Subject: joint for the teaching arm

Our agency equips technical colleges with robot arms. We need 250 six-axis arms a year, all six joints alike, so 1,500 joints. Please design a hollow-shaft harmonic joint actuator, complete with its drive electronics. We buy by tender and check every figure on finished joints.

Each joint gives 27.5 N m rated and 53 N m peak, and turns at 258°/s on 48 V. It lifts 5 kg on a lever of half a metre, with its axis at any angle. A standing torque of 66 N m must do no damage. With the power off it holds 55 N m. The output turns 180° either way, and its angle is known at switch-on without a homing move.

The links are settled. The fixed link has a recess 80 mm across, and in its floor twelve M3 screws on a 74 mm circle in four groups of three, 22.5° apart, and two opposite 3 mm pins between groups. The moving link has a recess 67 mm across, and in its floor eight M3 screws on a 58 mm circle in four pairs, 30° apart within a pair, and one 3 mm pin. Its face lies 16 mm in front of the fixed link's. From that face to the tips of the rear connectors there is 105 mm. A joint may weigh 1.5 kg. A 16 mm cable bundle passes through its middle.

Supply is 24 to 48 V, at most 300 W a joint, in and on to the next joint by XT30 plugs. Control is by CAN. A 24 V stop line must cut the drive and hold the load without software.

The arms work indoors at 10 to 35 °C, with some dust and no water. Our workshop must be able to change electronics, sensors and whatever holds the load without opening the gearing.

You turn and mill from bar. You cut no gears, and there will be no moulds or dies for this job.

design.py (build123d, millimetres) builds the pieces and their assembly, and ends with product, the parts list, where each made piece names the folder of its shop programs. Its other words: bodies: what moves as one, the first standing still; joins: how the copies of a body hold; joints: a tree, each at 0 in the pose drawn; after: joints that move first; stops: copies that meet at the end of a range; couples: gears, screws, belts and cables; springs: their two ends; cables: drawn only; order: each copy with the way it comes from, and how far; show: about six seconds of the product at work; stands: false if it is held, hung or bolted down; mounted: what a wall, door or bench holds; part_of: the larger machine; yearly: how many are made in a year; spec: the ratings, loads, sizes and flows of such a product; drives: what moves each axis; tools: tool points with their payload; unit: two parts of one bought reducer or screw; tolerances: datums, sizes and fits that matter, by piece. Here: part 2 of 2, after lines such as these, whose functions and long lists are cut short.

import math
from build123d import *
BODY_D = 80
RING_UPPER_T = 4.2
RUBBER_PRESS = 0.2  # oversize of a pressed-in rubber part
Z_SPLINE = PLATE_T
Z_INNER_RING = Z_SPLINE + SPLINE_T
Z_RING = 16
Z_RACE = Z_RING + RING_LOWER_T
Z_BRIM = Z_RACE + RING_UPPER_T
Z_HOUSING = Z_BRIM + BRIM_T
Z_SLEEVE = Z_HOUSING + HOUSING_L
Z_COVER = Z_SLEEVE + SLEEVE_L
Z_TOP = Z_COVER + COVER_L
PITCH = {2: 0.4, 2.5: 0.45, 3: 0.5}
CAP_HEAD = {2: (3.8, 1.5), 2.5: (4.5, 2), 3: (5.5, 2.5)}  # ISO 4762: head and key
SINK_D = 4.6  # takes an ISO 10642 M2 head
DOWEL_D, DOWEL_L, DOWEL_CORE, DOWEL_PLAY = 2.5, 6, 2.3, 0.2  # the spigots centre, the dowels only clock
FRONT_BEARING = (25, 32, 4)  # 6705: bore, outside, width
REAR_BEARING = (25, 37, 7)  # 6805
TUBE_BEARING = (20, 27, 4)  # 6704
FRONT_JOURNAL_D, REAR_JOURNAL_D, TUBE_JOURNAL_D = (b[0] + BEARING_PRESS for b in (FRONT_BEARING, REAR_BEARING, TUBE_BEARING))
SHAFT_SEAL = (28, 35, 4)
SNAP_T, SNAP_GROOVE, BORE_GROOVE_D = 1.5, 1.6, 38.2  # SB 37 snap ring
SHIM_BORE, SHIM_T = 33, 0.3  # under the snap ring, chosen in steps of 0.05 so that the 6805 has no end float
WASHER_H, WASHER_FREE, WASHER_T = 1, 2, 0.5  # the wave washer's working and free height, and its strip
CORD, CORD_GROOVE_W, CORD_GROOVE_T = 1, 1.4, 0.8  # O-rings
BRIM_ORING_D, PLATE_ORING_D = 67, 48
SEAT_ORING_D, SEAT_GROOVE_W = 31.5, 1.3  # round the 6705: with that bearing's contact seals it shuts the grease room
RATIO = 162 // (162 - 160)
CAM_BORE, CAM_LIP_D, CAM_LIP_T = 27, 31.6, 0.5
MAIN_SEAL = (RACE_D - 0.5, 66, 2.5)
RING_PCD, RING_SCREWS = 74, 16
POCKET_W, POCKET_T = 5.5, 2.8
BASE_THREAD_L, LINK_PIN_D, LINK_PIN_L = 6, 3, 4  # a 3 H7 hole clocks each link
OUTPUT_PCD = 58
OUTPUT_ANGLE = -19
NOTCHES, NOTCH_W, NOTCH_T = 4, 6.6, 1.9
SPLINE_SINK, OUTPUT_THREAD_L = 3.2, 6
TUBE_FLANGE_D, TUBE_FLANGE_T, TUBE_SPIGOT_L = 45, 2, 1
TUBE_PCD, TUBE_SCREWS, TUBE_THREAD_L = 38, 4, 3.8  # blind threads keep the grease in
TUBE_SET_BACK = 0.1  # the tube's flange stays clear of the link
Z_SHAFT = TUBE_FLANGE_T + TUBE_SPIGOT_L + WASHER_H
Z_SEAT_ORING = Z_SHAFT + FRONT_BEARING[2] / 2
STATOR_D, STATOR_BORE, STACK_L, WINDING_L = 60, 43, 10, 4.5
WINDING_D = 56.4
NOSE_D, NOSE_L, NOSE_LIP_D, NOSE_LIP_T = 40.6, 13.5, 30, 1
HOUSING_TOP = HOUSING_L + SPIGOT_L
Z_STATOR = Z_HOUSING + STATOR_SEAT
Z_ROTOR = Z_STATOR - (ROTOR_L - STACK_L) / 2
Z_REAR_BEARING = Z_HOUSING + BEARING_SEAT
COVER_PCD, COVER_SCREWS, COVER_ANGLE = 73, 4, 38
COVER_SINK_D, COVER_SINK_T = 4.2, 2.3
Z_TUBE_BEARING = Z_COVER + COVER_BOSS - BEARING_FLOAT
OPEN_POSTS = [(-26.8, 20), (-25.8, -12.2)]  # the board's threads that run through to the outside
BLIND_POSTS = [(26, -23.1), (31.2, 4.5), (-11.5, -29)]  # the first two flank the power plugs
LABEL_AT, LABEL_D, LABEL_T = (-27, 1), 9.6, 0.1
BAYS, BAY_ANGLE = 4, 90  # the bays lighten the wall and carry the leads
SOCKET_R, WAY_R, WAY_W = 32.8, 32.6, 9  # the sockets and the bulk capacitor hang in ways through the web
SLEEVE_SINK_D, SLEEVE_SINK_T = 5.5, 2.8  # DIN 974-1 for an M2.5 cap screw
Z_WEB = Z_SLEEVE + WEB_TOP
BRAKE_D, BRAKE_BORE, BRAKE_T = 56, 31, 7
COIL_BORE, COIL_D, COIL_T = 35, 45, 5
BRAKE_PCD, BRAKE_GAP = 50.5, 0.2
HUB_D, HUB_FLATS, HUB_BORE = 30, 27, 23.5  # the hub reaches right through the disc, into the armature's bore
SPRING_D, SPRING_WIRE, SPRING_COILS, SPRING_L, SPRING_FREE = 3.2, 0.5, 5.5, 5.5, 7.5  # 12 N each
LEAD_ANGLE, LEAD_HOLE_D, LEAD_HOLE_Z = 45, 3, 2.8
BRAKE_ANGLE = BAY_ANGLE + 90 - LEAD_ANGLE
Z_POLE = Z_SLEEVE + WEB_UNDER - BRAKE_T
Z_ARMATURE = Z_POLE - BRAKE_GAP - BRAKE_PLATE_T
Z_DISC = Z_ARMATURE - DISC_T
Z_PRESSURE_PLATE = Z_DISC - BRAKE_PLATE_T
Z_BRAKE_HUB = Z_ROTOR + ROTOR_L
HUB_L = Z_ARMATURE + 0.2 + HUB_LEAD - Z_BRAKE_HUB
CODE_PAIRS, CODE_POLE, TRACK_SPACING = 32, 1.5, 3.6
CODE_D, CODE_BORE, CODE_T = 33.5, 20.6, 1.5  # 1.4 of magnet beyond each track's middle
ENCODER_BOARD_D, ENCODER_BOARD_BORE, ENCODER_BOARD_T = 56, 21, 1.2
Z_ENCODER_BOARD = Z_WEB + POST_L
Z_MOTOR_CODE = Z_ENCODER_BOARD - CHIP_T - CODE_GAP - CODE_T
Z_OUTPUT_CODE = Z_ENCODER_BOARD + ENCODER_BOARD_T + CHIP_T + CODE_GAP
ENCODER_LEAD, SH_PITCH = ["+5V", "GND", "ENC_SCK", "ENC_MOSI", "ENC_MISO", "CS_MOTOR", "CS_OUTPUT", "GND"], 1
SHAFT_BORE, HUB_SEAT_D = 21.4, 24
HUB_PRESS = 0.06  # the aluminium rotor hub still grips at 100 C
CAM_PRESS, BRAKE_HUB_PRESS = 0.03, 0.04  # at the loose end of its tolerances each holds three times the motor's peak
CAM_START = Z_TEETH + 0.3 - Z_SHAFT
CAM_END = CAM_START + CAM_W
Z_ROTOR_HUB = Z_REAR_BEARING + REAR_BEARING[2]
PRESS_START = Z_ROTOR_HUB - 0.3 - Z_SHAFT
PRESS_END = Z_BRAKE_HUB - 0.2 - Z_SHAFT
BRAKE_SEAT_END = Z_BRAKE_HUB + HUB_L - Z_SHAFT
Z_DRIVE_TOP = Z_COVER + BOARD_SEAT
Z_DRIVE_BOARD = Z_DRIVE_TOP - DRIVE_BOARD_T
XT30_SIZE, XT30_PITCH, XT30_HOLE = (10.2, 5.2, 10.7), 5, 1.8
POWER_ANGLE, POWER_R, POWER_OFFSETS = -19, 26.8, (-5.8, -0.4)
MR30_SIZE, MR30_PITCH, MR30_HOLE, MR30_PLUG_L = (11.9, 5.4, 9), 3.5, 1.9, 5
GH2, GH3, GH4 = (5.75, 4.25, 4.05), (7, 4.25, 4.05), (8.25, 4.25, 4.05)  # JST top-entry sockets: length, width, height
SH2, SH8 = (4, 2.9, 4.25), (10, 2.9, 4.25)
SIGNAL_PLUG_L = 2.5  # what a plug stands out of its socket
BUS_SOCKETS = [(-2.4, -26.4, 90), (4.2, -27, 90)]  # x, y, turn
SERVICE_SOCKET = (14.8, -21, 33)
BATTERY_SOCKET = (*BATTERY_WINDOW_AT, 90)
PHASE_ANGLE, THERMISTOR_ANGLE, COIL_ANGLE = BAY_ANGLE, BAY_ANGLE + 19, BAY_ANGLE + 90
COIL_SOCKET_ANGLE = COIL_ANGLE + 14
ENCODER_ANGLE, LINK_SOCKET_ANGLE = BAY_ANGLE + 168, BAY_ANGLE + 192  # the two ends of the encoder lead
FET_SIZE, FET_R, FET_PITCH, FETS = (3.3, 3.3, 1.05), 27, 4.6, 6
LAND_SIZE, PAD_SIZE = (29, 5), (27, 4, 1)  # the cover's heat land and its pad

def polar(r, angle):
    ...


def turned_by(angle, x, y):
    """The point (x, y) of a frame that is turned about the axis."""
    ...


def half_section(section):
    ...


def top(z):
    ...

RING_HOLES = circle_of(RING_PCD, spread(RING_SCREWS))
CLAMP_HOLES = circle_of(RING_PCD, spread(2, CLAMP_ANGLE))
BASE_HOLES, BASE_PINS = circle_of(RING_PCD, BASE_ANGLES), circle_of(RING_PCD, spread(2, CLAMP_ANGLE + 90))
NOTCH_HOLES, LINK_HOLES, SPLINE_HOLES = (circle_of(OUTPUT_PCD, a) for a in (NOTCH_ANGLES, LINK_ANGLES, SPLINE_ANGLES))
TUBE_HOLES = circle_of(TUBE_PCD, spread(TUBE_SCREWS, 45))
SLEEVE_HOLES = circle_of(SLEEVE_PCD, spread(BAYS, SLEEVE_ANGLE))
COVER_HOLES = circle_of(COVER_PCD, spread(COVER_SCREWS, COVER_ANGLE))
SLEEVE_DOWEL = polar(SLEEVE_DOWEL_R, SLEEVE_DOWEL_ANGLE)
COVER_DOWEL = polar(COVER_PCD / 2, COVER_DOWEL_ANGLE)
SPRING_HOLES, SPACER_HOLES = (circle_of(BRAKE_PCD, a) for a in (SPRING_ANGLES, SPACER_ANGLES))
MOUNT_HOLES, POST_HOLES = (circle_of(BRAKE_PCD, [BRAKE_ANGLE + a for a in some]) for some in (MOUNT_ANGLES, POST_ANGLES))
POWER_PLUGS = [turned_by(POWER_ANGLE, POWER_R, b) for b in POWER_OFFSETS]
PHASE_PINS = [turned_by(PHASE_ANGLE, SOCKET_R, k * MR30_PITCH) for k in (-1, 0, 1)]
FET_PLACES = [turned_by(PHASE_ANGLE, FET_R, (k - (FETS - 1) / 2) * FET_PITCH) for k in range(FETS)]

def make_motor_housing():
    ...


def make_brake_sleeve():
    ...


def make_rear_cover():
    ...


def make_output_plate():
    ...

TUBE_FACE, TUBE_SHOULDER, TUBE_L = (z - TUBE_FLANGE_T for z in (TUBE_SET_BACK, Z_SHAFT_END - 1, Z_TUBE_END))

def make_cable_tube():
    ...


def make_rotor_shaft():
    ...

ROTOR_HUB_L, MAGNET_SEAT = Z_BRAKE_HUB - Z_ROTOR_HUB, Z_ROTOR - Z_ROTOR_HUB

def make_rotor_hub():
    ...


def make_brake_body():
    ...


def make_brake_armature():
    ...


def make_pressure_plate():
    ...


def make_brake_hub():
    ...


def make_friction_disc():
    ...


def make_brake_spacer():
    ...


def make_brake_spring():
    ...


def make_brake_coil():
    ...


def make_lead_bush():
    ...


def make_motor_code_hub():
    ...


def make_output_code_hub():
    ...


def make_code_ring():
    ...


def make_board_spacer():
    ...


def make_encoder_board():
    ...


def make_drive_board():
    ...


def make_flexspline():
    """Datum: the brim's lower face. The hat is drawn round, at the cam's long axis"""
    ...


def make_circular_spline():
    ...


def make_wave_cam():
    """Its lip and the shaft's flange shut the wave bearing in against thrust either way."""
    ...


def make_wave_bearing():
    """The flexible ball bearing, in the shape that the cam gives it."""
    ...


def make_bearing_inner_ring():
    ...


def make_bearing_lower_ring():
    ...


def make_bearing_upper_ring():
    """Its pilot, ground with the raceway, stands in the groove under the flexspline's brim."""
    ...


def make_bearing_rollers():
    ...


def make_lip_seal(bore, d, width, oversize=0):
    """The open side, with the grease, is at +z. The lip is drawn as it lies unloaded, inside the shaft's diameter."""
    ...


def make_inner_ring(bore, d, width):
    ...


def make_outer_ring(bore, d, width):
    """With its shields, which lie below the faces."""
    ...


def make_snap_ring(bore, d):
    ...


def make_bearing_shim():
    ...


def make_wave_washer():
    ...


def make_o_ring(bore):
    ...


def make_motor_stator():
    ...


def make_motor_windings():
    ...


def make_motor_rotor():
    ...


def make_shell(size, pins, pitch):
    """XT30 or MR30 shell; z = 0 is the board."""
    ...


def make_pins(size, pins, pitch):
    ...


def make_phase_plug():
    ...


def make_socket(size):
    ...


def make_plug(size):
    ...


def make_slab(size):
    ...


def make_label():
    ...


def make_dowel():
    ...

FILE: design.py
def socket_screw(m, length, head, key, depth):
    """head: the section from the shank's root up to the axis."""
    with BuildPart() as screw:
        revolve(half_section([(0, -length), (m, -length, 0.12 * m), *head]), Axis.Z)
        with BuildSketch(top(head[-1][1])):
            RegularPolygon(key / 2, 6, major_radius=False)
        extrude(amount=-depth, mode=Mode.SUBTRACT)
    return screw.part


def make_cap_screw(m, length):
    d, key = CAP_HEAD[m]
    return socket_screw(m, length, [(m, 0), (d, 0), (d, m, 0.1 * m), (0, m)], key, 0.55 * m)


def make_button_screw(length):
    return socket_screw(3, length, [(3, 0), (5.7, 0), (5.7, 0.25), (5.2, 0.66), (4.1, 1.25), (2.6, 1.65), (0, 1.65)], 2, 1.1)


def make_countersunk_screw(length):
    return socket_screw(2, length, [(2, -1.25), (4.5, 0), (0, 0)], 1.3, 0.8)


# ================================================================ assembly
def up(z, turn=0, xy=(0, 0)):
    return Location((*xy, z), (0, 0, turn))


def down(z, turn=0, xy=(0, 0)):
    return up(z, turn, xy) * Rot(X=180)


def hanging(z, angle):
    """A connector under a board, along the sleeve's way."""
    return down(z, angle + 90, polar(SOCKET_R, angle))


SUNK = (SINK_D - 4.5) / 2  # a countersunk head lies this far below the face

if __name__ == "__main__":
    output, brake = Rot(Z=OUTPUT_ANGLE), Rot(Z=BRAKE_ANGLE)
    ring_screw, sleeve_screw, clamp_screw = make_cap_screw(2.5, 20), make_cap_screw(2.5, 20), make_cap_screw(2.5, 10)
    spline_screw, plate_screw = make_cap_screw(3, 8), make_button_screw(12)
    tube_screw, brake_screw = make_countersunk_screw(5), make_countersunk_screw(10)
    cover_screw, encoder_screw, mount_screw = make_cap_screw(2, 18), make_cap_screw(2, 10), make_cap_screw(2, 8)
    long_board_screw, short_board_screw = make_cap_screw(2, 8), make_cap_screw(2, 5)
    spring, spacer, board_spacer, code_ring, dowel = make_brake_spring(), make_brake_spacer(), make_board_spacer(), make_code_ring(), make_dowel()
    power_shell, power_pins, fet = make_shell(XT30_SIZE, 2, XT30_PITCH), make_pins(XT30_SIZE, 2, XT30_PITCH), make_slab(FET_SIZE)
    gh2_socket, gh2_plug, sh8_socket, sh8_plug = make_socket(GH2), make_plug(GH2), make_socket(SH8), make_plug(SH8)
    lead_ends = [hanging(Z_DRIVE_BOARD, a) for a in (THERMISTOR_ANGLE, COIL_SOCKET_ANGLE)]
    encoder_ends = [hanging(Z_ENCODER_BOARD, ENCODER_ANGLE), hanging(Z_DRIVE_BOARD, LINK_SOCKET_ANGLE)]
    z_shim, bus_socket = Z_REAR_BEARING + REAR_BEARING[2], make_socket(GH3)

    assembly = Compound(children=[
        up(Z_HOUSING) * make_motor_housing(),  # Motor housing-1
        up(Z_SLEEVE) * make_brake_sleeve(),  # Brake sleeve-1
        up(Z_COVER) * make_rear_cover(),  # Rear cover-1
        *[up(Z_WEB - SLEEVE_SINK_T, 0, p) * sleeve_screw for p in SLEEVE_HOLES],  # Sleeve screw
        *[up(Z_TOP - COVER_SINK_T, 0, p) * cover_screw for p in COVER_HOLES],  # Cover screw
        *[up(z - DOWEL_L / 2, 0, p) * dowel for z, p in ((Z_HOUSING + HOUSING_TOP, SLEEVE_DOWEL), (Z_WEB, COVER_DOWEL))],  # Dowel
        up(Z_TOP, 0, LABEL_AT) * make_label(),  # Inspection label-1

        up(Z_BRIM) * make_flexspline(),  # Flexspline-1
        up(Z_RACE) * make_bearing_upper_ring(),  # Main bearing upper ring-1
        up(Z_RING) * make_bearing_lower_ring(),  # Main bearing lower ring-1
        up(Z_RACE) * make_bearing_rollers(),  # Main bearing rollers-1
        up(Z_RING + POCKET_T - MAIN_SEAL[2]) * make_lip_seal(*MAIN_SEAL),  # Main bearing seal-1
        output * up(Z_INNER_RING) * make_bearing_inner_ring(),  # Main bearing inner ring-1
        output * up(Z_SPLINE) * make_circular_spline(),  # Circular spline-1
        up(Z_SHAFT + CAM_START) * make_wave_cam(),  # Wave cam-1
        up(Z_SHAFT + CAM_START) * make_wave_bearing(),  # Wave bearing-1
        *[down(Z_RING + POCKET_T, 0, p) * ring_screw for p in RING_HOLES],  # Ring screw
        *[down(Z_RING + POCKET_T, 0, p) * clamp_screw for p in CLAMP_HOLES],  # Clamp screw
        *[output * down(Z_SPLINE + SPLINE_SINK, 0, p) * spline_screw for p in SPLINE_HOLES],  # Spline screw
        up(Z_HOUSING - CORD_GROOVE_T / 2) * make_o_ring(BRIM_ORING_D),  # Brim O-ring-1

        output * make_output_plate(),  # Output plate-1
        output * up(TUBE_FLANGE_T) * make_cable_tube(),  # Cable tube-1
        *[output * down(NOTCH_T, 0, p) * plate_screw for p in NOTCH_HOLES],  # Plate screw
        *[output * down(TUBE_SET_BACK + SUNK, 0, p) * tube_screw for p in TUBE_HOLES],  # Tube screw
        up(Z_SPLINE + CORD_GROOVE_T / 2) * make_o_ring(PLATE_ORING_D),  # Plate O-ring-1
        up(Z_SEAT_ORING) * make_o_ring(SEAT_ORING_D),  # Seat O-ring-1
        up(Z_SHAFT - WASHER_H) * make_wave_washer(),  # Wave washer-1
        up(Z_SHAFT) * make_outer_ring(*FRONT_BEARING),  # Front bearing outer ring-1
        up(Z_SHAFT) * make_inner_ring(*FRONT_BEARING),  # Front bearing inner ring-1
        up(Z_TUBE_BEARING) * make_outer_ring(*TUBE_BEARING),  # Tube bearing outer ring-1
        up(Z_TUBE_BEARING) * make_inner_ring(*TUBE_BEARING),  # Tube bearing inner ring-1

        up(Z_SHAFT) * make_rotor_shaft(),  # Rotor shaft-1
        up(Z_ROTOR_HUB) * make_rotor_hub(),  # Rotor hub-1
        up(Z_ROTOR) * make_motor_rotor(),  # Motor rotor-1
        up(Z_STATOR) * make_motor_stator(),  # Motor stator-1
        up(Z_STATOR) * make_motor_windings(),  # Motor windings-1
        up(Z_REAR_BEARING) * make_outer_ring(*REAR_BEARING),  # Rear bearing outer ring-1
        up(Z_REAR_BEARING) * make_inner_ring(*REAR_BEARING),  # Rear bearing inner ring-1
        up(z_shim) * make_bearing_shim(),  # Bearing shim-1
        up(z_shim + SHIM_T) * make_snap_ring(BORE_GROOVE_D - 4.6, BORE_GROOVE_D),  # Bore snap ring-1
        down(Z_HOUSING - NOSE_L + NOSE_LIP_T + SHAFT_SEAL[2]) * make_lip_seal(*SHAFT_SEAL, RUBBER_PRESS),  # Shaft seal-1

        brake * up(Z_POLE) * make_brake_body(),  # Brake body-1
        brake * up(Z_POLE) * make_brake_coil(),  # Brake coil-1
        up(Z_POLE + LEAD_HOLE_Z, COIL_ANGLE, polar(BRAKE_D / 2, COIL_ANGLE)) * Rot(Y=90) * make_lead_bush(),  # Lead bush-1
        brake * up(Z_ARMATURE) * make_brake_armature(),  # Brake armature-1
        brake * up(Z_PRESSURE_PLATE) * make_pressure_plate(),  # Pressure plate-1
        up(Z_DISC) * make_friction_disc(),  # Friction disc-1
        up(Z_BRAKE_HUB) * make_brake_hub(),  # Brake hub-1
        *[brake * up(Z_POLE - BRAKE_GAP, 0, p) * spring for p in SPRING_HOLES],  # Brake spring
        *[brake * up(Z_DISC, 0, p) * spacer for p in SPACER_HOLES],  # Brake spacer
        *[brake * down(Z_PRESSURE_PLATE + SUNK, 0, p) * brake_screw for p in SPACER_HOLES],  # Brake screw
        *[up(Z_WEB, 0, p) * mount_screw for p in MOUNT_HOLES],  # Brake mount screw

        up(Z_MOTOR_CODE) * make_motor_code_hub(),  # Motor code hub-1
        down(Z_OUTPUT_CODE + CODE_T) * make_output_code_hub(),  # Output code hub-1
        *[place * code_ring for place in (up(Z_MOTOR_CODE), down(Z_OUTPUT_CODE + CODE_T))],  # Code ring
        up(Z_ENCODER_BOARD) * make_encoder_board(),  # Encoder board-1
        *[up(Z_WEB, 0, p) * board_spacer for p in POST_HOLES],  # Board spacer
        *[up(Z_ENCODER_BOARD + ENCODER_BOARD_T, 0, p) * encoder_screw for p in POST_HOLES],  # Encoder screw
        *[place * sh8_socket for place in encoder_ends],  # Encoder socket
        *[place * sh8_plug for place in encoder_ends],  # Encoder plug

        up(Z_DRIVE_BOARD) * make_drive_board(),  # Drive board-1
        *[down(Z_DRIVE_BOARD, 0, p) * long_board_screw for p in OPEN_POSTS],  # Long board screw
        *[down(Z_DRIVE_BOARD, 0, p) * short_board_screw for p in BLIND_POSTS],  # Short board screw
        *[up(Z_DRIVE_TOP, PHASE_ANGLE, p) * fet for p in FET_PLACES],  # MOSFET
        up(Z_DRIVE_TOP + FET_SIZE[2], PHASE_ANGLE + 90, polar(FET_R, PHASE_ANGLE)) * make_slab(PAD_SIZE),  # Thermal pad-1
        *[up(Z_DRIVE_TOP, POWER_ANGLE, p) * power_shell for p in POWER_PLUGS],  # Power plug
        *[up(Z_DRIVE_TOP, POWER_ANGLE, p) * power_pins for p in POWER_PLUGS],  # Power pins
        *[up(Z_DRIVE_TOP, turn, (x, y)) * bus_socket for x, y, turn in BUS_SOCKETS],  # Bus socket
        up(Z_DRIVE_TOP, SERVICE_SOCKET[2], SERVICE_SOCKET[:2]) * make_socket(GH4),  # Service socket-1
        up(Z_DRIVE_TOP, BATTERY_SOCKET[2], BATTERY_SOCKET[:2]) * make_socket(SH2),  # Battery socket-1
        hanging(Z_DRIVE_BOARD, PHASE_ANGLE) * make_shell(MR30_SIZE, 3, MR30_PITCH),  # Phase socket-1
        hanging(Z_DRIVE_BOARD, PHASE_ANGLE) * make_pins(MR30_SIZE, 3, MR30_PITCH),  # Phase pins-1
        hanging(Z_DRIVE_BOARD, PHASE_ANGLE) * make_phase_plug(),  # Phase plug-1
        *[place * gh2_socket for place in lead_ends],  # Lead socket
        *[place * gh2_plug for place in lead_ends],  # Lead plug
    ])


# ================================================================ product
def copies(name, count):
    return [f"{name}-{k + 1}" for k in range(count)]


def made(folder, material, finish):
    return {"folder": folder, "material": material, "finish": finish}


def bought(name, material, finish, grams, **more):
    return {"bought": name, "material": material, "finish": finish, "grams": grams, **more}


def threads(m, points, z0, z1):
    return [{"male": False, "d": m, "pitch": PITCH[m], "from": [x, y, z0], "to": [x, y, z1]} for x, y in points]


def seats(size, *places):
    """Round faces that are held to this ISO band about their drawn size, each by its diameter and a height on it."""
    return {"features": [{"at": [d / 2, 0, z], "size": size} for d, z in places]}


def put(names, way, travel):
    """One step: what is put, from above (1) or from below (-1)."""
    return {"put": [names] if isinstance(names, str) else names, "from": [0, 0, way], "travel": travel}


def point(xy, z, way):
    return ["housing", [*xy, z], list(way)]


def motor_lead(d, finish, lane, loop_r, start, plug, plug_z):
    """It leaves the winding at a slant, runs along the housing's slot, doubles back in the bay, and rises into its plug."""
    arc = lambda length: math.degrees(length / lane)
    forth, back = (lambda a: (*polar(1, a - 90), 0)), (lambda a: (*polar(1, a + 90), 0))
    leave_r, z_back = WINDING_D / 2 - 0.2, Z_LEADS + 2 * loop_r
    in_lane, at_plug = start - arc(2.4 * (lane - leave_r)), math.degrees(math.atan2(plug[1], plug[0]))
    rise = at_plug - arc(loop_r)
    foot, climbs = polar(lane, rise), plug_z > z_back + loop_r + 2
    toward_plug = back(rise) if climbs else (Vector(plug) - Vector(foot)).normalized()
    return {"d": d, "finish": finish, "through": [
        point(polar(leave_r, start), Z_LEADS, forth(start + 45)), point(polar(lane, in_lane), Z_LEADS, forth(in_lane)),
        point(polar(lane, LOOP_ANGLE), Z_LEADS, forth(LOOP_ANGLE)), point(polar(lane, LOOP_ANGLE - arc(loop_r)), Z_LEADS + loop_r, UP),
        point(polar(lane, LOOP_ANGLE), z_back, back(LOOP_ANGLE)), *[point(foot, z_back, toward_plug)] * (rise > LOOP_ANGLE + 4),
        *[point(polar(lane, at_plug), z_back + loop_r, UP)] * climbs, point(plug, plug_z, UP)]}


def in_bay(bay, lane, length, z, way=0, rise=0):
    """A point so far round a lane from a bay's middle; the lead runs on round the axis (way 1), back (-1), up (rise 1) or down (-1)."""
    angle = bay + math.degrees(length / lane)
    return point(polar(lane, angle), z, (*polar(way, angle + 90), rise))


def coil_lead(side):
    """Out of the bush, away from its plug, and back along the bay's floor."""
    place, out, z = (lambda r: turned_by(COIL_ANGLE, r, side)), (*polar(1, COIL_ANGLE), 0), Z_POLE + LEAD_HOLE_Z
    lane, r = SOCKET_R + side, (z - Z_LOOP) / 2
    to_plug = math.radians(COIL_SOCKET_ANGLE - COIL_ANGLE) * lane
    return {"d": 1, "finish": "blue plastic", "through": [
        point(place(COIL_D / 2), z, out), point(place(BRAKE_D / 2 + 0.8), z, out),
        in_bay(COIL_ANGLE, lane, -r, z, way=-1), in_bay(COIL_ANGLE, lane, -2 * r, z - r, rise=-1), in_bay(COIL_ANGLE, lane, -r, Z_LOOP, way=1),
        in_bay(COIL_ANGLE, lane, to_plug - r, Z_LOOP, way=1), in_bay(COIL_ANGLE, lane, to_plug + side, Z_LOOP + r, rise=1),
        point(turned_by(COIL_SOCKET_ANGLE, SOCKET_R, side), Z_SIGNAL_PLUG, UP)]}


def encoder_core(k):
    """From pin k + 1 of the encoder board to pin k + 1 of the drive board, in a loop as wide as the bay."""
    pin, plug = (k - (len(ENCODER_LEAD) - 1) / 2) * SH_PITCH, SH8[2] + SIGNAL_PLUG_L
    bay, lane, r = (ENCODER_ANGLE + LINK_SOCKET_ANGLE) / 2, SOCKET_R + 0.7 * pin, 3
    start, end = (0.8 * pin + reach for reach in (-10, 10))
    return {"d": 0.6, "finish": "black plastic", "through": [
        point(turned_by(ENCODER_ANGLE, SOCKET_R, pin), Z_ENCODER_BOARD - plug, DOWN),
        in_bay(bay, lane, start, Z_LOOP + r, rise=-1), in_bay(bay, lane, start + r, Z_LOOP, way=1), in_bay(bay, lane, pin, Z_LOOP, way=1),
        in_bay(bay, lane, end - r, Z_LOOP, way=1), in_bay(bay, lane, end, Z_LOOP + r, rise=1),
        point(turned_by(LINK_SOCKET_ANGLE, SOCKET_R, pin), Z_DRIVE_BOARD - plug, UP)]}


REDUCER = "strain wave reducer, hat set 17 with crossed roller bearing, 81 to 1, 27.5 N m"
MOTOR = "frameless torque motor 60 x 10, bore 33, 0.5 N m, 48 V 5.5 A, with thermistor"
XT30, MR30 = "AMASS XT30UPB-M power plug, 15 A", "AMASS MR30PB-M three-pole connector, 15 A"
COVER_LIFT = 25  # each lead has a loop that lets the cover stand this far up, with room for a finger under each socket
PHASE_LOOP_R, THERMISTOR_LOOP_R, LOOP_ANGLE = 4.3, 3.5, BAY_ANGLE - 15
UP, DOWN = (0, 0, 1), (0, 0, -1)
Z_LEADS, Z_LOOP = Z_STATOR + STACK_L + 0.9, Z_HOUSING + HOUSING_TOP + 1.2
Z_PHASE_PLUG = Z_DRIVE_BOARD - MR30_SIZE[2] - MR30_PLUG_L
Z_SIGNAL_PLUG = Z_DRIVE_BOARD - GH2[2] - SIGNAL_PLUG_L
AXIS = {"at": [0, 0, 0], "axis": [0, 0, 1]}

product = {
    "name": "Hollow-shaft strain wave joint actuator, 80 mm, 81:1, with brake",
    "yearly": 1500,
    "part_of": "robot arm",
    "stands": False,
    "mounted": ["Motor housing-1"],
    "pieces": {
        "Motor housing": made("motor_housing", "aluminium 7075-T6", "#d2cfbd aluminium"),
        "Brake sleeve": made("brake_sleeve", "aluminium 6061-T6", "#b4b7b0 aluminium"),
        "Rear cover": made("rear_cover", "aluminium 6061-T6", "#c6cac8 aluminium"),
        "Output plate": made("output_plate", "aluminium 7075-T6", "#c6cac8 aluminium"),
        "Cable tube": made("cable_tube", "aluminium 6061-T6", "aluminium"),
        "Rotor shaft": made("rotor_shaft", "alloy steel 42CrMo4", "ground steel"),
        "Rotor hub": made("rotor_hub", "aluminium 7075-T6", "aluminium"),
        "Brake body": made("brake_body", "mild steel S235", "zinc steel"),
        "Brake armature": made("brake_armature", "mild steel S235", "grey steel"),
        "Pressure plate": made("pressure_plate", "mild steel S235", "grey steel"),
        "Friction disc": made("friction_disc", "phenolic laminate", "brown plastic"),
        "Brake hub": made("brake_hub", "steel C45", "blackened steel"),
        "Brake spacer": made("brake_spacer", "stainless steel 303", "stainless steel"),
        "Brake spring": made("brake_spring", "spring steel", "bright steel"),
        "Motor code hub": made("motor_code_hub", "steel C45", "blackened steel"),  # it grows with the shaft that it is bonded on
        "Output code hub": made("output_code_hub", "aluminium 6061-T6", "aluminium"),
        "Encoder board": made("encoder_board", "FR4", "green plastic"),
        "Drive board": made("drive_board", "FR4", "black plastic"),

        "Flexspline": bought(REDUCER, "alloy steel", "bright steel", 48),
        "Circular spline": bought(REDUCER, "ductile iron", "#77735f steel", 92),
        "Wave cam": bought(REDUCER, "alloy steel", "ground steel", 8),
        "Wave bearing": bought(REDUCER, "bearing steel", "bright steel", 16),
        "Main bearing inner ring": bought(REDUCER, "bearing steel", "bright steel", 140,
                                          threads=threads(3, NOTCH_HOLES + LINK_HOLES + SPLINE_HOLES, 0, OUTPUT_THREAD_L)),
        "Main bearing lower ring": bought(REDUCER, "bearing steel", "black paint", 105, threads=threads(3, BASE_HOLES, 0, BASE_THREAD_L)),
        "Main bearing upper ring": bought(REDUCER, "bearing steel", "black paint", 53, threads=threads(2.5, CLAMP_HOLES, 0, RING_UPPER_T)),
        "Main bearing rollers": bought(REDUCER, "bearing steel", "bright steel", 16),
        "Main bearing seal": bought(REDUCER, "rubber NBR", "black rubber", 1),
        "Motor stator": bought(MOTOR, "laminated silicon steel", "steel", 68),
        "Motor windings": bought(MOTOR, "copper, potted", "copper", 70),
        "Motor rotor": bought(MOTOR, "steel ring with neodymium magnets", "nickel", 54),
        "Brake coil": bought("potted brake coil 35 x 45 x 4.7, 300 turns of 0.236, 15 ohms, 1 A to pull in, 0.35 A to hold", "copper, potted", "copper", 17),
        "Lead bush": bought("cable grommet bush 3 x 2.3 x 5.4", "silicone", "black rubber", 0.02),
        "Code ring": bought(f"magnetic nonius encoder ring {CODE_BORE} x {CODE_D} x {CODE_T}, {CODE_PAIRS} pole pairs, poles {CODE_POLE} wide, for iC-MU150",
                            "ferrite rubber on steel", "black rubber", 4),
        "Rear bearing outer ring": {"bought": "BEARING 6805"},
        "Rear bearing inner ring": {"bought": "BEARING 6805"},
        "Front bearing outer ring": bought("ball bearing 6705-2RS, 25 x 32 x 4", "bearing steel", "bright steel", 4),
        "Front bearing inner ring": bought("ball bearing 6705-2RS, 25 x 32 x 4", "bearing steel", "bright steel", 3),
        "Tube bearing outer ring": bought("ball bearing 6704-ZZ, 20 x 27 x 4", "bearing steel", "bright steel", 3.5),
        "Tube bearing inner ring": bought("ball bearing 6704-ZZ, 20 x 27 x 4", "bearing steel", "bright steel", 2.3),
        "Shaft seal": bought("rotary shaft seal 28 x 35 x 4, FKM", "rubber FKM", "black rubber", 1.7),
        "Brim O-ring": {"bought": f"ORING {BRIM_ORING_D}x{CORD}"},
        "Plate O-ring": {"bought": f"ORING {PLATE_ORING_D}x{CORD}"},
        "Seat O-ring": {"bought": f"ORING {SEAT_ORING_D}x{CORD}"},
        "Bearing shim": bought(f"shim ring {SHIM_BORE} x {REAR_BEARING[1]} x {SHIM_T}, steel", "spring steel", "bright steel", 0.5),
        "Bore snap ring": bought("bore snap ring circlip SB 37", "spring steel", "blackened steel", 2.9, flexible=True),
        "Wave washer": bought(f"wave spring washer for bearing 6705, 31.6 x 28.6 x {WASHER_T}, {WASHER_FREE} free, 40 N at {WASHER_H}",
                              "spring steel", "bright steel", 0.55, flexible=True),
        "Ring screw": {"bought": "ISO4762 M2.5x20", "finish": "blackened steel"},
        "Clamp screw": {"bought": "ISO4762 M2.5x10", "finish": "stainless steel"},
        "Spline screw": {"bought": "ISO4762 M3x8", "finish": "blackened steel"},
        "Plate screw": {"bought": "ISO7380 M3x12", "finish": "stainless steel"},
        "Tube screw": {"bought": "ISO10642 M2x5"},
        "Sleeve screw": {"bought": "ISO4762 M2.5x20"},
        "Cover screw": {"bought": "ISO4762 M2x18", "finish": "blackened steel"},
        "Brake screw": {"bought": "ISO10642 M2x10"},
        "Brake mount screw": {"bought": "ISO4762 M2x8", "finish": "stainless steel"},  # the same part as the long board screw
        "Encoder screw": {"bought": "ISO4762 M2x10"},
        "Long board screw": {"bought": "ISO4762 M2x8", "finish": "stainless steel"},
        "Short board screw": {"bought": "ISO4762 M2x5", "finish": "stainless steel"},
        "Dowel": {"bought": f"ISO2338 {DOWEL_D}x{DOWEL_L}"},
        "Board spacer": bought("round spacer M2 x 3, bore 2.2, outside 4, brass", "brass", "brass", 0.2),
        "MOSFET": bought("MOSFET CSD19537Q3, 100 V 50 A", "epoxy and copper", "black plastic", 0.03),
        "Thermal pad": bought("thermal gap pad 27 x 4 x 1, 3 W/mK", "silicone", "light blue rubber", 0.3),
        "Power plug": bought(XT30, "PA6", "#f0a010 plastic", 0.4),
        "Power pins": bought(XT30, "brass", "gold", 0.5),
        "Phase socket": bought(MR30, "PA6", "#f0a010 plastic", 0.4),
        "Phase pins": bought(MR30, "brass", "gold", 0.7),
        "Phase plug": bought("AMASS MR30-FB three-pole plug, 15 A", "PA6", "#f0a010 plastic", 1.2),
        "Bus socket": bought("JST BM03B-GHS socket", "PA6", "#ece6d2 plastic", 0.1),
        "Service socket": bought("JST BM04B-GHS socket", "PA6", "#ece6d2 plastic", 0.15),
        "Battery socket": bought("JST BM02B-SRSS socket", "PA6", "#ece6d2 plastic", 0.06),
        "Lead socket": bought("JST BM02B-GHS socket, 1 A", "PA6", "#ece6d2 plastic", 0.1),
        "Lead plug": bought("JST GHR-02V plug, 1 A", "PA6", "white plastic", 0.06),
        "Encoder socket": bought("JST BM08B-SRSS socket", "PA6", "#ece6d2 plastic", 0.15),
        "Encoder plug": bought("JST SHR-08V plug", "PA6", "white plastic", 0.1),
        "Inspection label": bought("round self-adhesive label", "PET", "#3fae6a plastic", 0.01),
    },
    # The rollers orbit, the wave bearing's outer race stays with the flexspline, and the disc floats along its hub
    "bodies": {
        "housing": ["Motor housing-1"],
        "output": ["Output plate-1", "Cable tube-1", "Circular spline-1", "Main bearing inner ring-1", "Plate O-ring-1", "Seat O-ring-1", "Wave washer-1",
                   "Front bearing outer ring-1", "Tube bearing inner ring-1", "Output code hub-1", "Code ring-2",
                   *copies("Spline screw", len(SPLINE_HOLES)), *copies("Plate screw", NOTCHES), *copies("Tube screw", TUBE_SCREWS)],
        "rotor": ["Rotor shaft-1", "Wave cam-1", "Wave bearing-1", "Rotor hub-1", "Motor rotor-1", "Front bearing inner ring-1", "Rear bearing inner ring-1",
                  "Brake hub-1", "Friction disc-1", "Motor code hub-1", "Code ring-1"],
        "armature": ["Brake armature-1"],
    },

    "joins": [
        ["Motor stator-1", "Motor housing-1", "glue"],  # one-part epoxy for 150 C; cured hot, so the housing grips it at any working heat
        ["Motor rotor-1", "Rotor hub-1", "glue"], ["Rotor hub-1", "Rotor shaft-1", "press"],
        ["Wave cam-1", "Rotor shaft-1", "press"], ["Brake hub-1", "Rotor shaft-1", "press"], ["Shaft seal-1", "Motor housing-1", "press"],
        ["Rear bearing outer ring-1", "Motor housing-1", "press"], ["Rear bearing inner ring-1", "Rotor shaft-1", "press"],
        ["Front bearing inner ring-1", "Rotor shaft-1", "press"],
        ["Tube bearing inner ring-1", "Cable tube-1", "press"],
        ["Dowel-1", "Motor housing-1", "press"], ["Dowel-2", "Brake sleeve-1", "press"],
        ["Brake coil-1", "Brake body-1", "glue"], ["Lead bush-1", "Brake body-1", "press"],
        ["Inspection label-1", "Rear cover-1", "glue"],
        ["Thermal pad-1", "Rear cover-1", "glue"],  # it is tacky, and squeezed by 15%
        ["Motor code hub-1", "Rotor shaft-1", "glue"], ["Code ring-1", "Motor code hub-1", "glue"],
        ["Output code hub-1", "Cable tube-1", "glue"], ["Code ring-2", "Output code hub-1", "glue"],
        ["Encoder socket-1", "Encoder board-1", "solder"],
        *[[part, "Drive board-1", "solder"] for part in (
            *copies("MOSFET", FETS), *copies("Power pins", 2), *copies("Bus socket", 2), *copies("Lead socket", 2),
            "Service socket-1", "Battery socket-1", "Phase pins-1", "Encoder socket-2")],
        # Plugs hold by their contacts' springs, the GH ones by a latch too, and come out by hand
        ["Phase plug-1", "Phase socket-1", "press"],
        *[[f"{lead_name} plug-{k}", f"{lead_name} socket-{k}", "press"] for lead_name in ("Lead", "Encoder") for k in (1, 2)],
    ],
    "joints": [
        {"name": "output", "type": "hinge", "on": "housing", "moves": "output", **AXIS, "after": {"brake": BRAKE_GAP}},
        {"name": "rotor", "type": "hinge", "on": "housing", "moves": "rotor", **AXIS},
        {"name": "brake", "type": "slide", "on": "housing", "moves": "armature", "at": [0, 0, Z_ARMATURE], "axis": [0, 0, 1], "range": [0, BRAKE_GAP]},
    ],
    "stops": [{"joint": "brake", "at": 0, "between": ["Brake armature-1", "Friction disc-1"]},
              {"joint": "brake", "at": BRAKE_GAP, "between": ["Brake armature-1", "Brake body-1"]}],
    "springs": [{"copy": name, "from": ["armature", [*p, Z_POLE - BRAKE_GAP]], "to": ["housing", [*p, Z_POLE - BRAKE_GAP + SPRING_L]]}
                for name, p in zip(copies("Brake spring", len(SPRING_HOLES)), (turned_by(BRAKE_ANGLE, *p) for p in SPRING_HOLES))],
    "couples": [{"follows": "rotor", "drive": "output", "ratio": RATIO, "between": ["Wave bearing-1", "Circular spline-1"], "unit": True}],
    # 0.5 N m x 81 x 0.7 = 28 N m; 0.94 N m of the motor's 1.4 give the reducer's 53 N m; 3480 rpm / 81 = 43 rpm
    "drives": [{"joint": "output", "by": ["Motor stator-1", "Motor rotor-1"], "rated": 27.5, "peak": 53, "speed": 258, "brake": True}],
    "tools": [{"on": "Output plate-1", "at": [0, 0, 0], "payload_kg": 5}],
    # Rails:  VBUS 24 to 48 V, 6.7 A (15 A peak), in and on by the two XT30 plugs; the robot's supply has the fuse, and takes back
    #         the energy of normal braking. A 1500 W surge diode holds it under 75 V at 10.5 A; its chips and capacitors bear 80 V or more
    #         5 V 0.5 A from the step-down converter: encoder chips, CAN transceiver;  3.3 V 0.2 A from the regulator: controller
    # Motor:      six MOSFETs with three Kelvin-sensed shunts and a gate driver -> MR30 -> three thin-wall PTFE leads, AWG 20; 5.5 A, 10.5 A peak
    # Thermistor: controller's ADC <- GH socket <- pair from the winding
    # Brake:      0.75 A fuse, stop MOSFET, PWM MOSFET and shunt in series, with a freewheel diode -> GH socket -> pair;
    #             regulated to 1 A for 50 ms, then to 0.35 A
    # Encoders:   two chips on the encoder board -> SH socket -> eight-core lead, pin n to pin n -> controller's SPI
    # Battery:    a cell outside, behind a diode, keeps the last turn count while the brake holds
    # Bus:        CAN and the 24 V stop line, in and out by two three-pole GH sockets, with a TVS array on the CAN pair right under them;
    #             a third socket takes the programmer (SWD)
    # Stop:       the robot's stop button breaks the stop line (and its contactor VBUS). Without firmware, and whatever the motor
    #             feeds back, that opens the stop MOSFET and floats the bridge: the springs close the brake, and its disc takes the energy.
    #             A comparator does the same when VBUS passes 55 V, as it does if the supply drops out while the joint is braking
    "cables": [
        *[motor_lead(1.3, colour, SOCKET_R + 0.2 + 1.7 * (k - 1), PHASE_LOOP_R, BAY_ANGLE + 14 + 6 * k, PHASE_PINS[2 - k], Z_PHASE_PLUG)
          for k, colour in enumerate(("red rubber", "yellow rubber", "black rubber"))],
        *[motor_lead(0.8, "white plastic", 29.2 + 0.9 * k, THERMISTOR_LOOP_R, BAY_ANGLE + 3 + 5 * k,
                     turned_by(THERMISTOR_ANGLE, SOCKET_R, 0.6 - 1.2 * k), Z_SIGNAL_PLUG) for k in range(2)],
        *[coil_lead(side) for side in (-0.55, 0.55)],
        *[encoder_core(k) for k in range(len(ENCODER_LEAD))],
    ],
    # Every screw goes in with medium thread locker; the code hubs with a weak retaining compound, so that they pull off for service.
    "order": [
        put("Motor housing-1", 1, 60),
        put(["Motor stator-1", "Motor windings-1"], 1, 30),  # cured at 120 C, on a mandrel that stands in the bearing seat
        put("Shaft seal-1", 1, 40),
        put("Dowel-1", 1, 10),
        {"group": "shaft", "steps": [
            put("Rotor shaft-1", 1, 70),
            put(["Wave cam-1", "Wave bearing-1"], -1, 20),
            put(["Front bearing outer ring-1", "Front bearing inner ring-1"], -1, 10)]},
        {"group": "reducer", "steps": [
            put(["Main bearing inner ring-1", "Main bearing lower ring-1", "Main bearing upper ring-1", "Main bearing rollers-1", "Main bearing seal-1"], 1, 30),
            put(copies("Clamp screw", 2), -1, 25),
            put("Circular spline-1", -1, 20),
            put(copies("Spline screw", len(SPLINE_HOLES)), -1, 20),
            put("Flexspline-1", 1, 30),
            put("Brim O-ring-1", 1, 10),
            put("@shaft", -1, 75)]},  # eased into the flexspline's toothed end while it is turned, with the mesh in view
        put("@reducer", -1, 55),  # the seal's lip is in view from above, through the empty bearing seat
        put(copies("Ring screw", RING_SCREWS), -1, 40),
        # The next three press fits are made with the shaft's lower end on an anvil
        put(["Rear bearing outer ring-1", "Rear bearing inner ring-1"], 1, 50),  # by a sleeve that bears on both rings
        put("Bearing shim-1", 1, 45),
        put("Bore snap ring-1", 1, 45),
        {"group": "magnets", "steps": [put("Rotor hub-1", 1, 20), put("Motor rotor-1", 1, 25)]},
        put("@magnets", 1, 45),
        put("Brake hub-1", 1, 35),
        {"group": "flange", "steps": [
            put("Output plate-1", 1, 20),
            put("Seat O-ring-1", 1, 10),
            put("Cable tube-1", -1, 90),  # with flange sealant
            put(copies("Tube screw", TUBE_SCREWS), -1, 12),
            put("Wave washer-1", 1, 90),
            put("Plate O-ring-1", 1, 90)]},
        put("@flange", -1, 95),
        put(copies("Plate screw", NOTCHES), -1, 20),
        {"group": "brake", "steps": [
            put("Brake body-1", 1, 20),
            put("Brake coil-1", -1, 12),  # its leads drop through the slot, with the bush already on them
            {"put": ["Lead bush-1"], "from": [*polar(1, COIL_ANGLE), 0], "travel": 10},
            put(copies("Brake spring", len(SPRING_HOLES)) + copies("Brake spacer", 3), -1, 12),
            put("Brake armature-1", -1, 12),
            put("Friction disc-1", -1, 12),  # on a square mandrel, which centres and clocks it until the springs clamp it
            put("Pressure plate-1", -1, 12),
            put(copies("Brake screw", 3), -1, 15),
            put("Brake sleeve-1", 1, 25),
            put(copies("Brake mount screw", 3) + ["Dowel-2"], 1, 12)]},
        put("@brake", 1, 40),  # with 1 A on the coil's plug, so that the disc is free; the rotor is turned until the square drops in
        put(copies("Sleeve screw", BAYS), 1, 30),
        {"group": "motor code", "steps": [put("Motor code hub-1", 1, 10), put("Code ring-1", 1, 10)]},
        put("@motor code", 1, 25),  # held by a bridge gauge that stands on the sleeve's web
        put(copies("Board spacer", 3), 1, 10),
        {"group": "encoder", "steps": [put("Encoder board-1", 1, 10), put("Encoder socket-1", -1, 10), put("Encoder plug-1", -1, 10)]},
        put("@encoder", 1, 25),
        put(copies("Encoder screw", 3), 1, 15),
        {"group": "output code", "steps": [put("Output code hub-1", 1, 10), put("Code ring-2", -1, 10)]},
        put("@output code", 1, 15),  # down onto a horseshoe gauge that lies on the encoder board, and is drawn out once the bond has set
        put(["Tube bearing outer ring-1", "Tube bearing inner ring-1"], 1, 12),
        {"group": "drive", "steps": [
            put("Drive board-1", 1, 10),
            put([*copies("MOSFET", FETS), *copies("Bus socket", 2), "Service socket-1", "Battery socket-1"], 1, 10),
            put([*copies("Lead socket", 2), "Encoder socket-2"], -1, 10),
            *[put([f"Power plug-{k}", f"Power pins-{k}"], 1, 15) for k in (1, 2)],
            put(["Phase socket-1", "Phase pins-1"], -1, 15)]},
        {"group": "cover", "steps": [
            put("Rear cover-1", 1, 20),
            put("Thermal pad-1", -1, 20),
            put("@drive", -1, 25),
            put(copies("Long board screw", 2) + copies("Short board screw", len(BLIND_POSTS)), -1, 20),
            # These plugs hang on their leads, and go in while the cover is held above the sleeve
            put(["Phase plug-1", *copies("Lead plug", 2), "Encoder plug-2"], -1, 15)]},
        put("@cover", 1, COVER_LIFT),
        put(copies("Cover screw", COVER_SCREWS), 1, 25),
        put("Inspection label-1", 1, 10),
    ],
    "show": [
        {"move": {"brake": BRAKE_GAP}, "seconds": 0.3},
        {"move": {"output": 180}, "seconds": 1.5},
        {"move": {"output": -180}, "seconds": 2.5},
        {"move": {"output": 0}, "seconds": 1.5},
        {"move": {"brake": 0}, "seconds": 0.3},
    ],
    # The press seats of cam, rotor hub, brake hub and tube bearing
    "tolerances": {
        "Rotor shaft": seats("js5", (CAM_BORE + CAM_PRESS, (CAM_START + CAM_END) / 2), (HUB_SEAT_D + HUB_PRESS, (PRESS_START + PRESS_END) / 2),
                             (HUB_BORE + BRAKE_HUB_PRESS, (PRESS_END + BRAKE_SEAT_END) / 2)),
        "Rotor hub": seats("H7", (HUB_SEAT_D, ROTOR_HUB_L / 2)),
        "Brake hub": seats("H7", (HUB_BORE, HUB_L / 2)),
        "Cable tube": seats("h6", (TUBE_JOURNAL_D, (TUBE_SHOULDER + TUBE_L) / 2)),
    },
    "spec": {
        "size": [BODY_D, BODY_D, Z_DRIVE_TOP + XT30_SIZE[2]],
        "grams": 1350,
        "volts": 48, "watts": 300,
        "mates": [["Output plate-1", f"PCD {OUTPUT_PCD}"], ["Main bearing lower ring-1", f"PCD {RING_PCD}"]],
        "loads": [{"joint": "output", "newton_metres": 66}],
    },
}
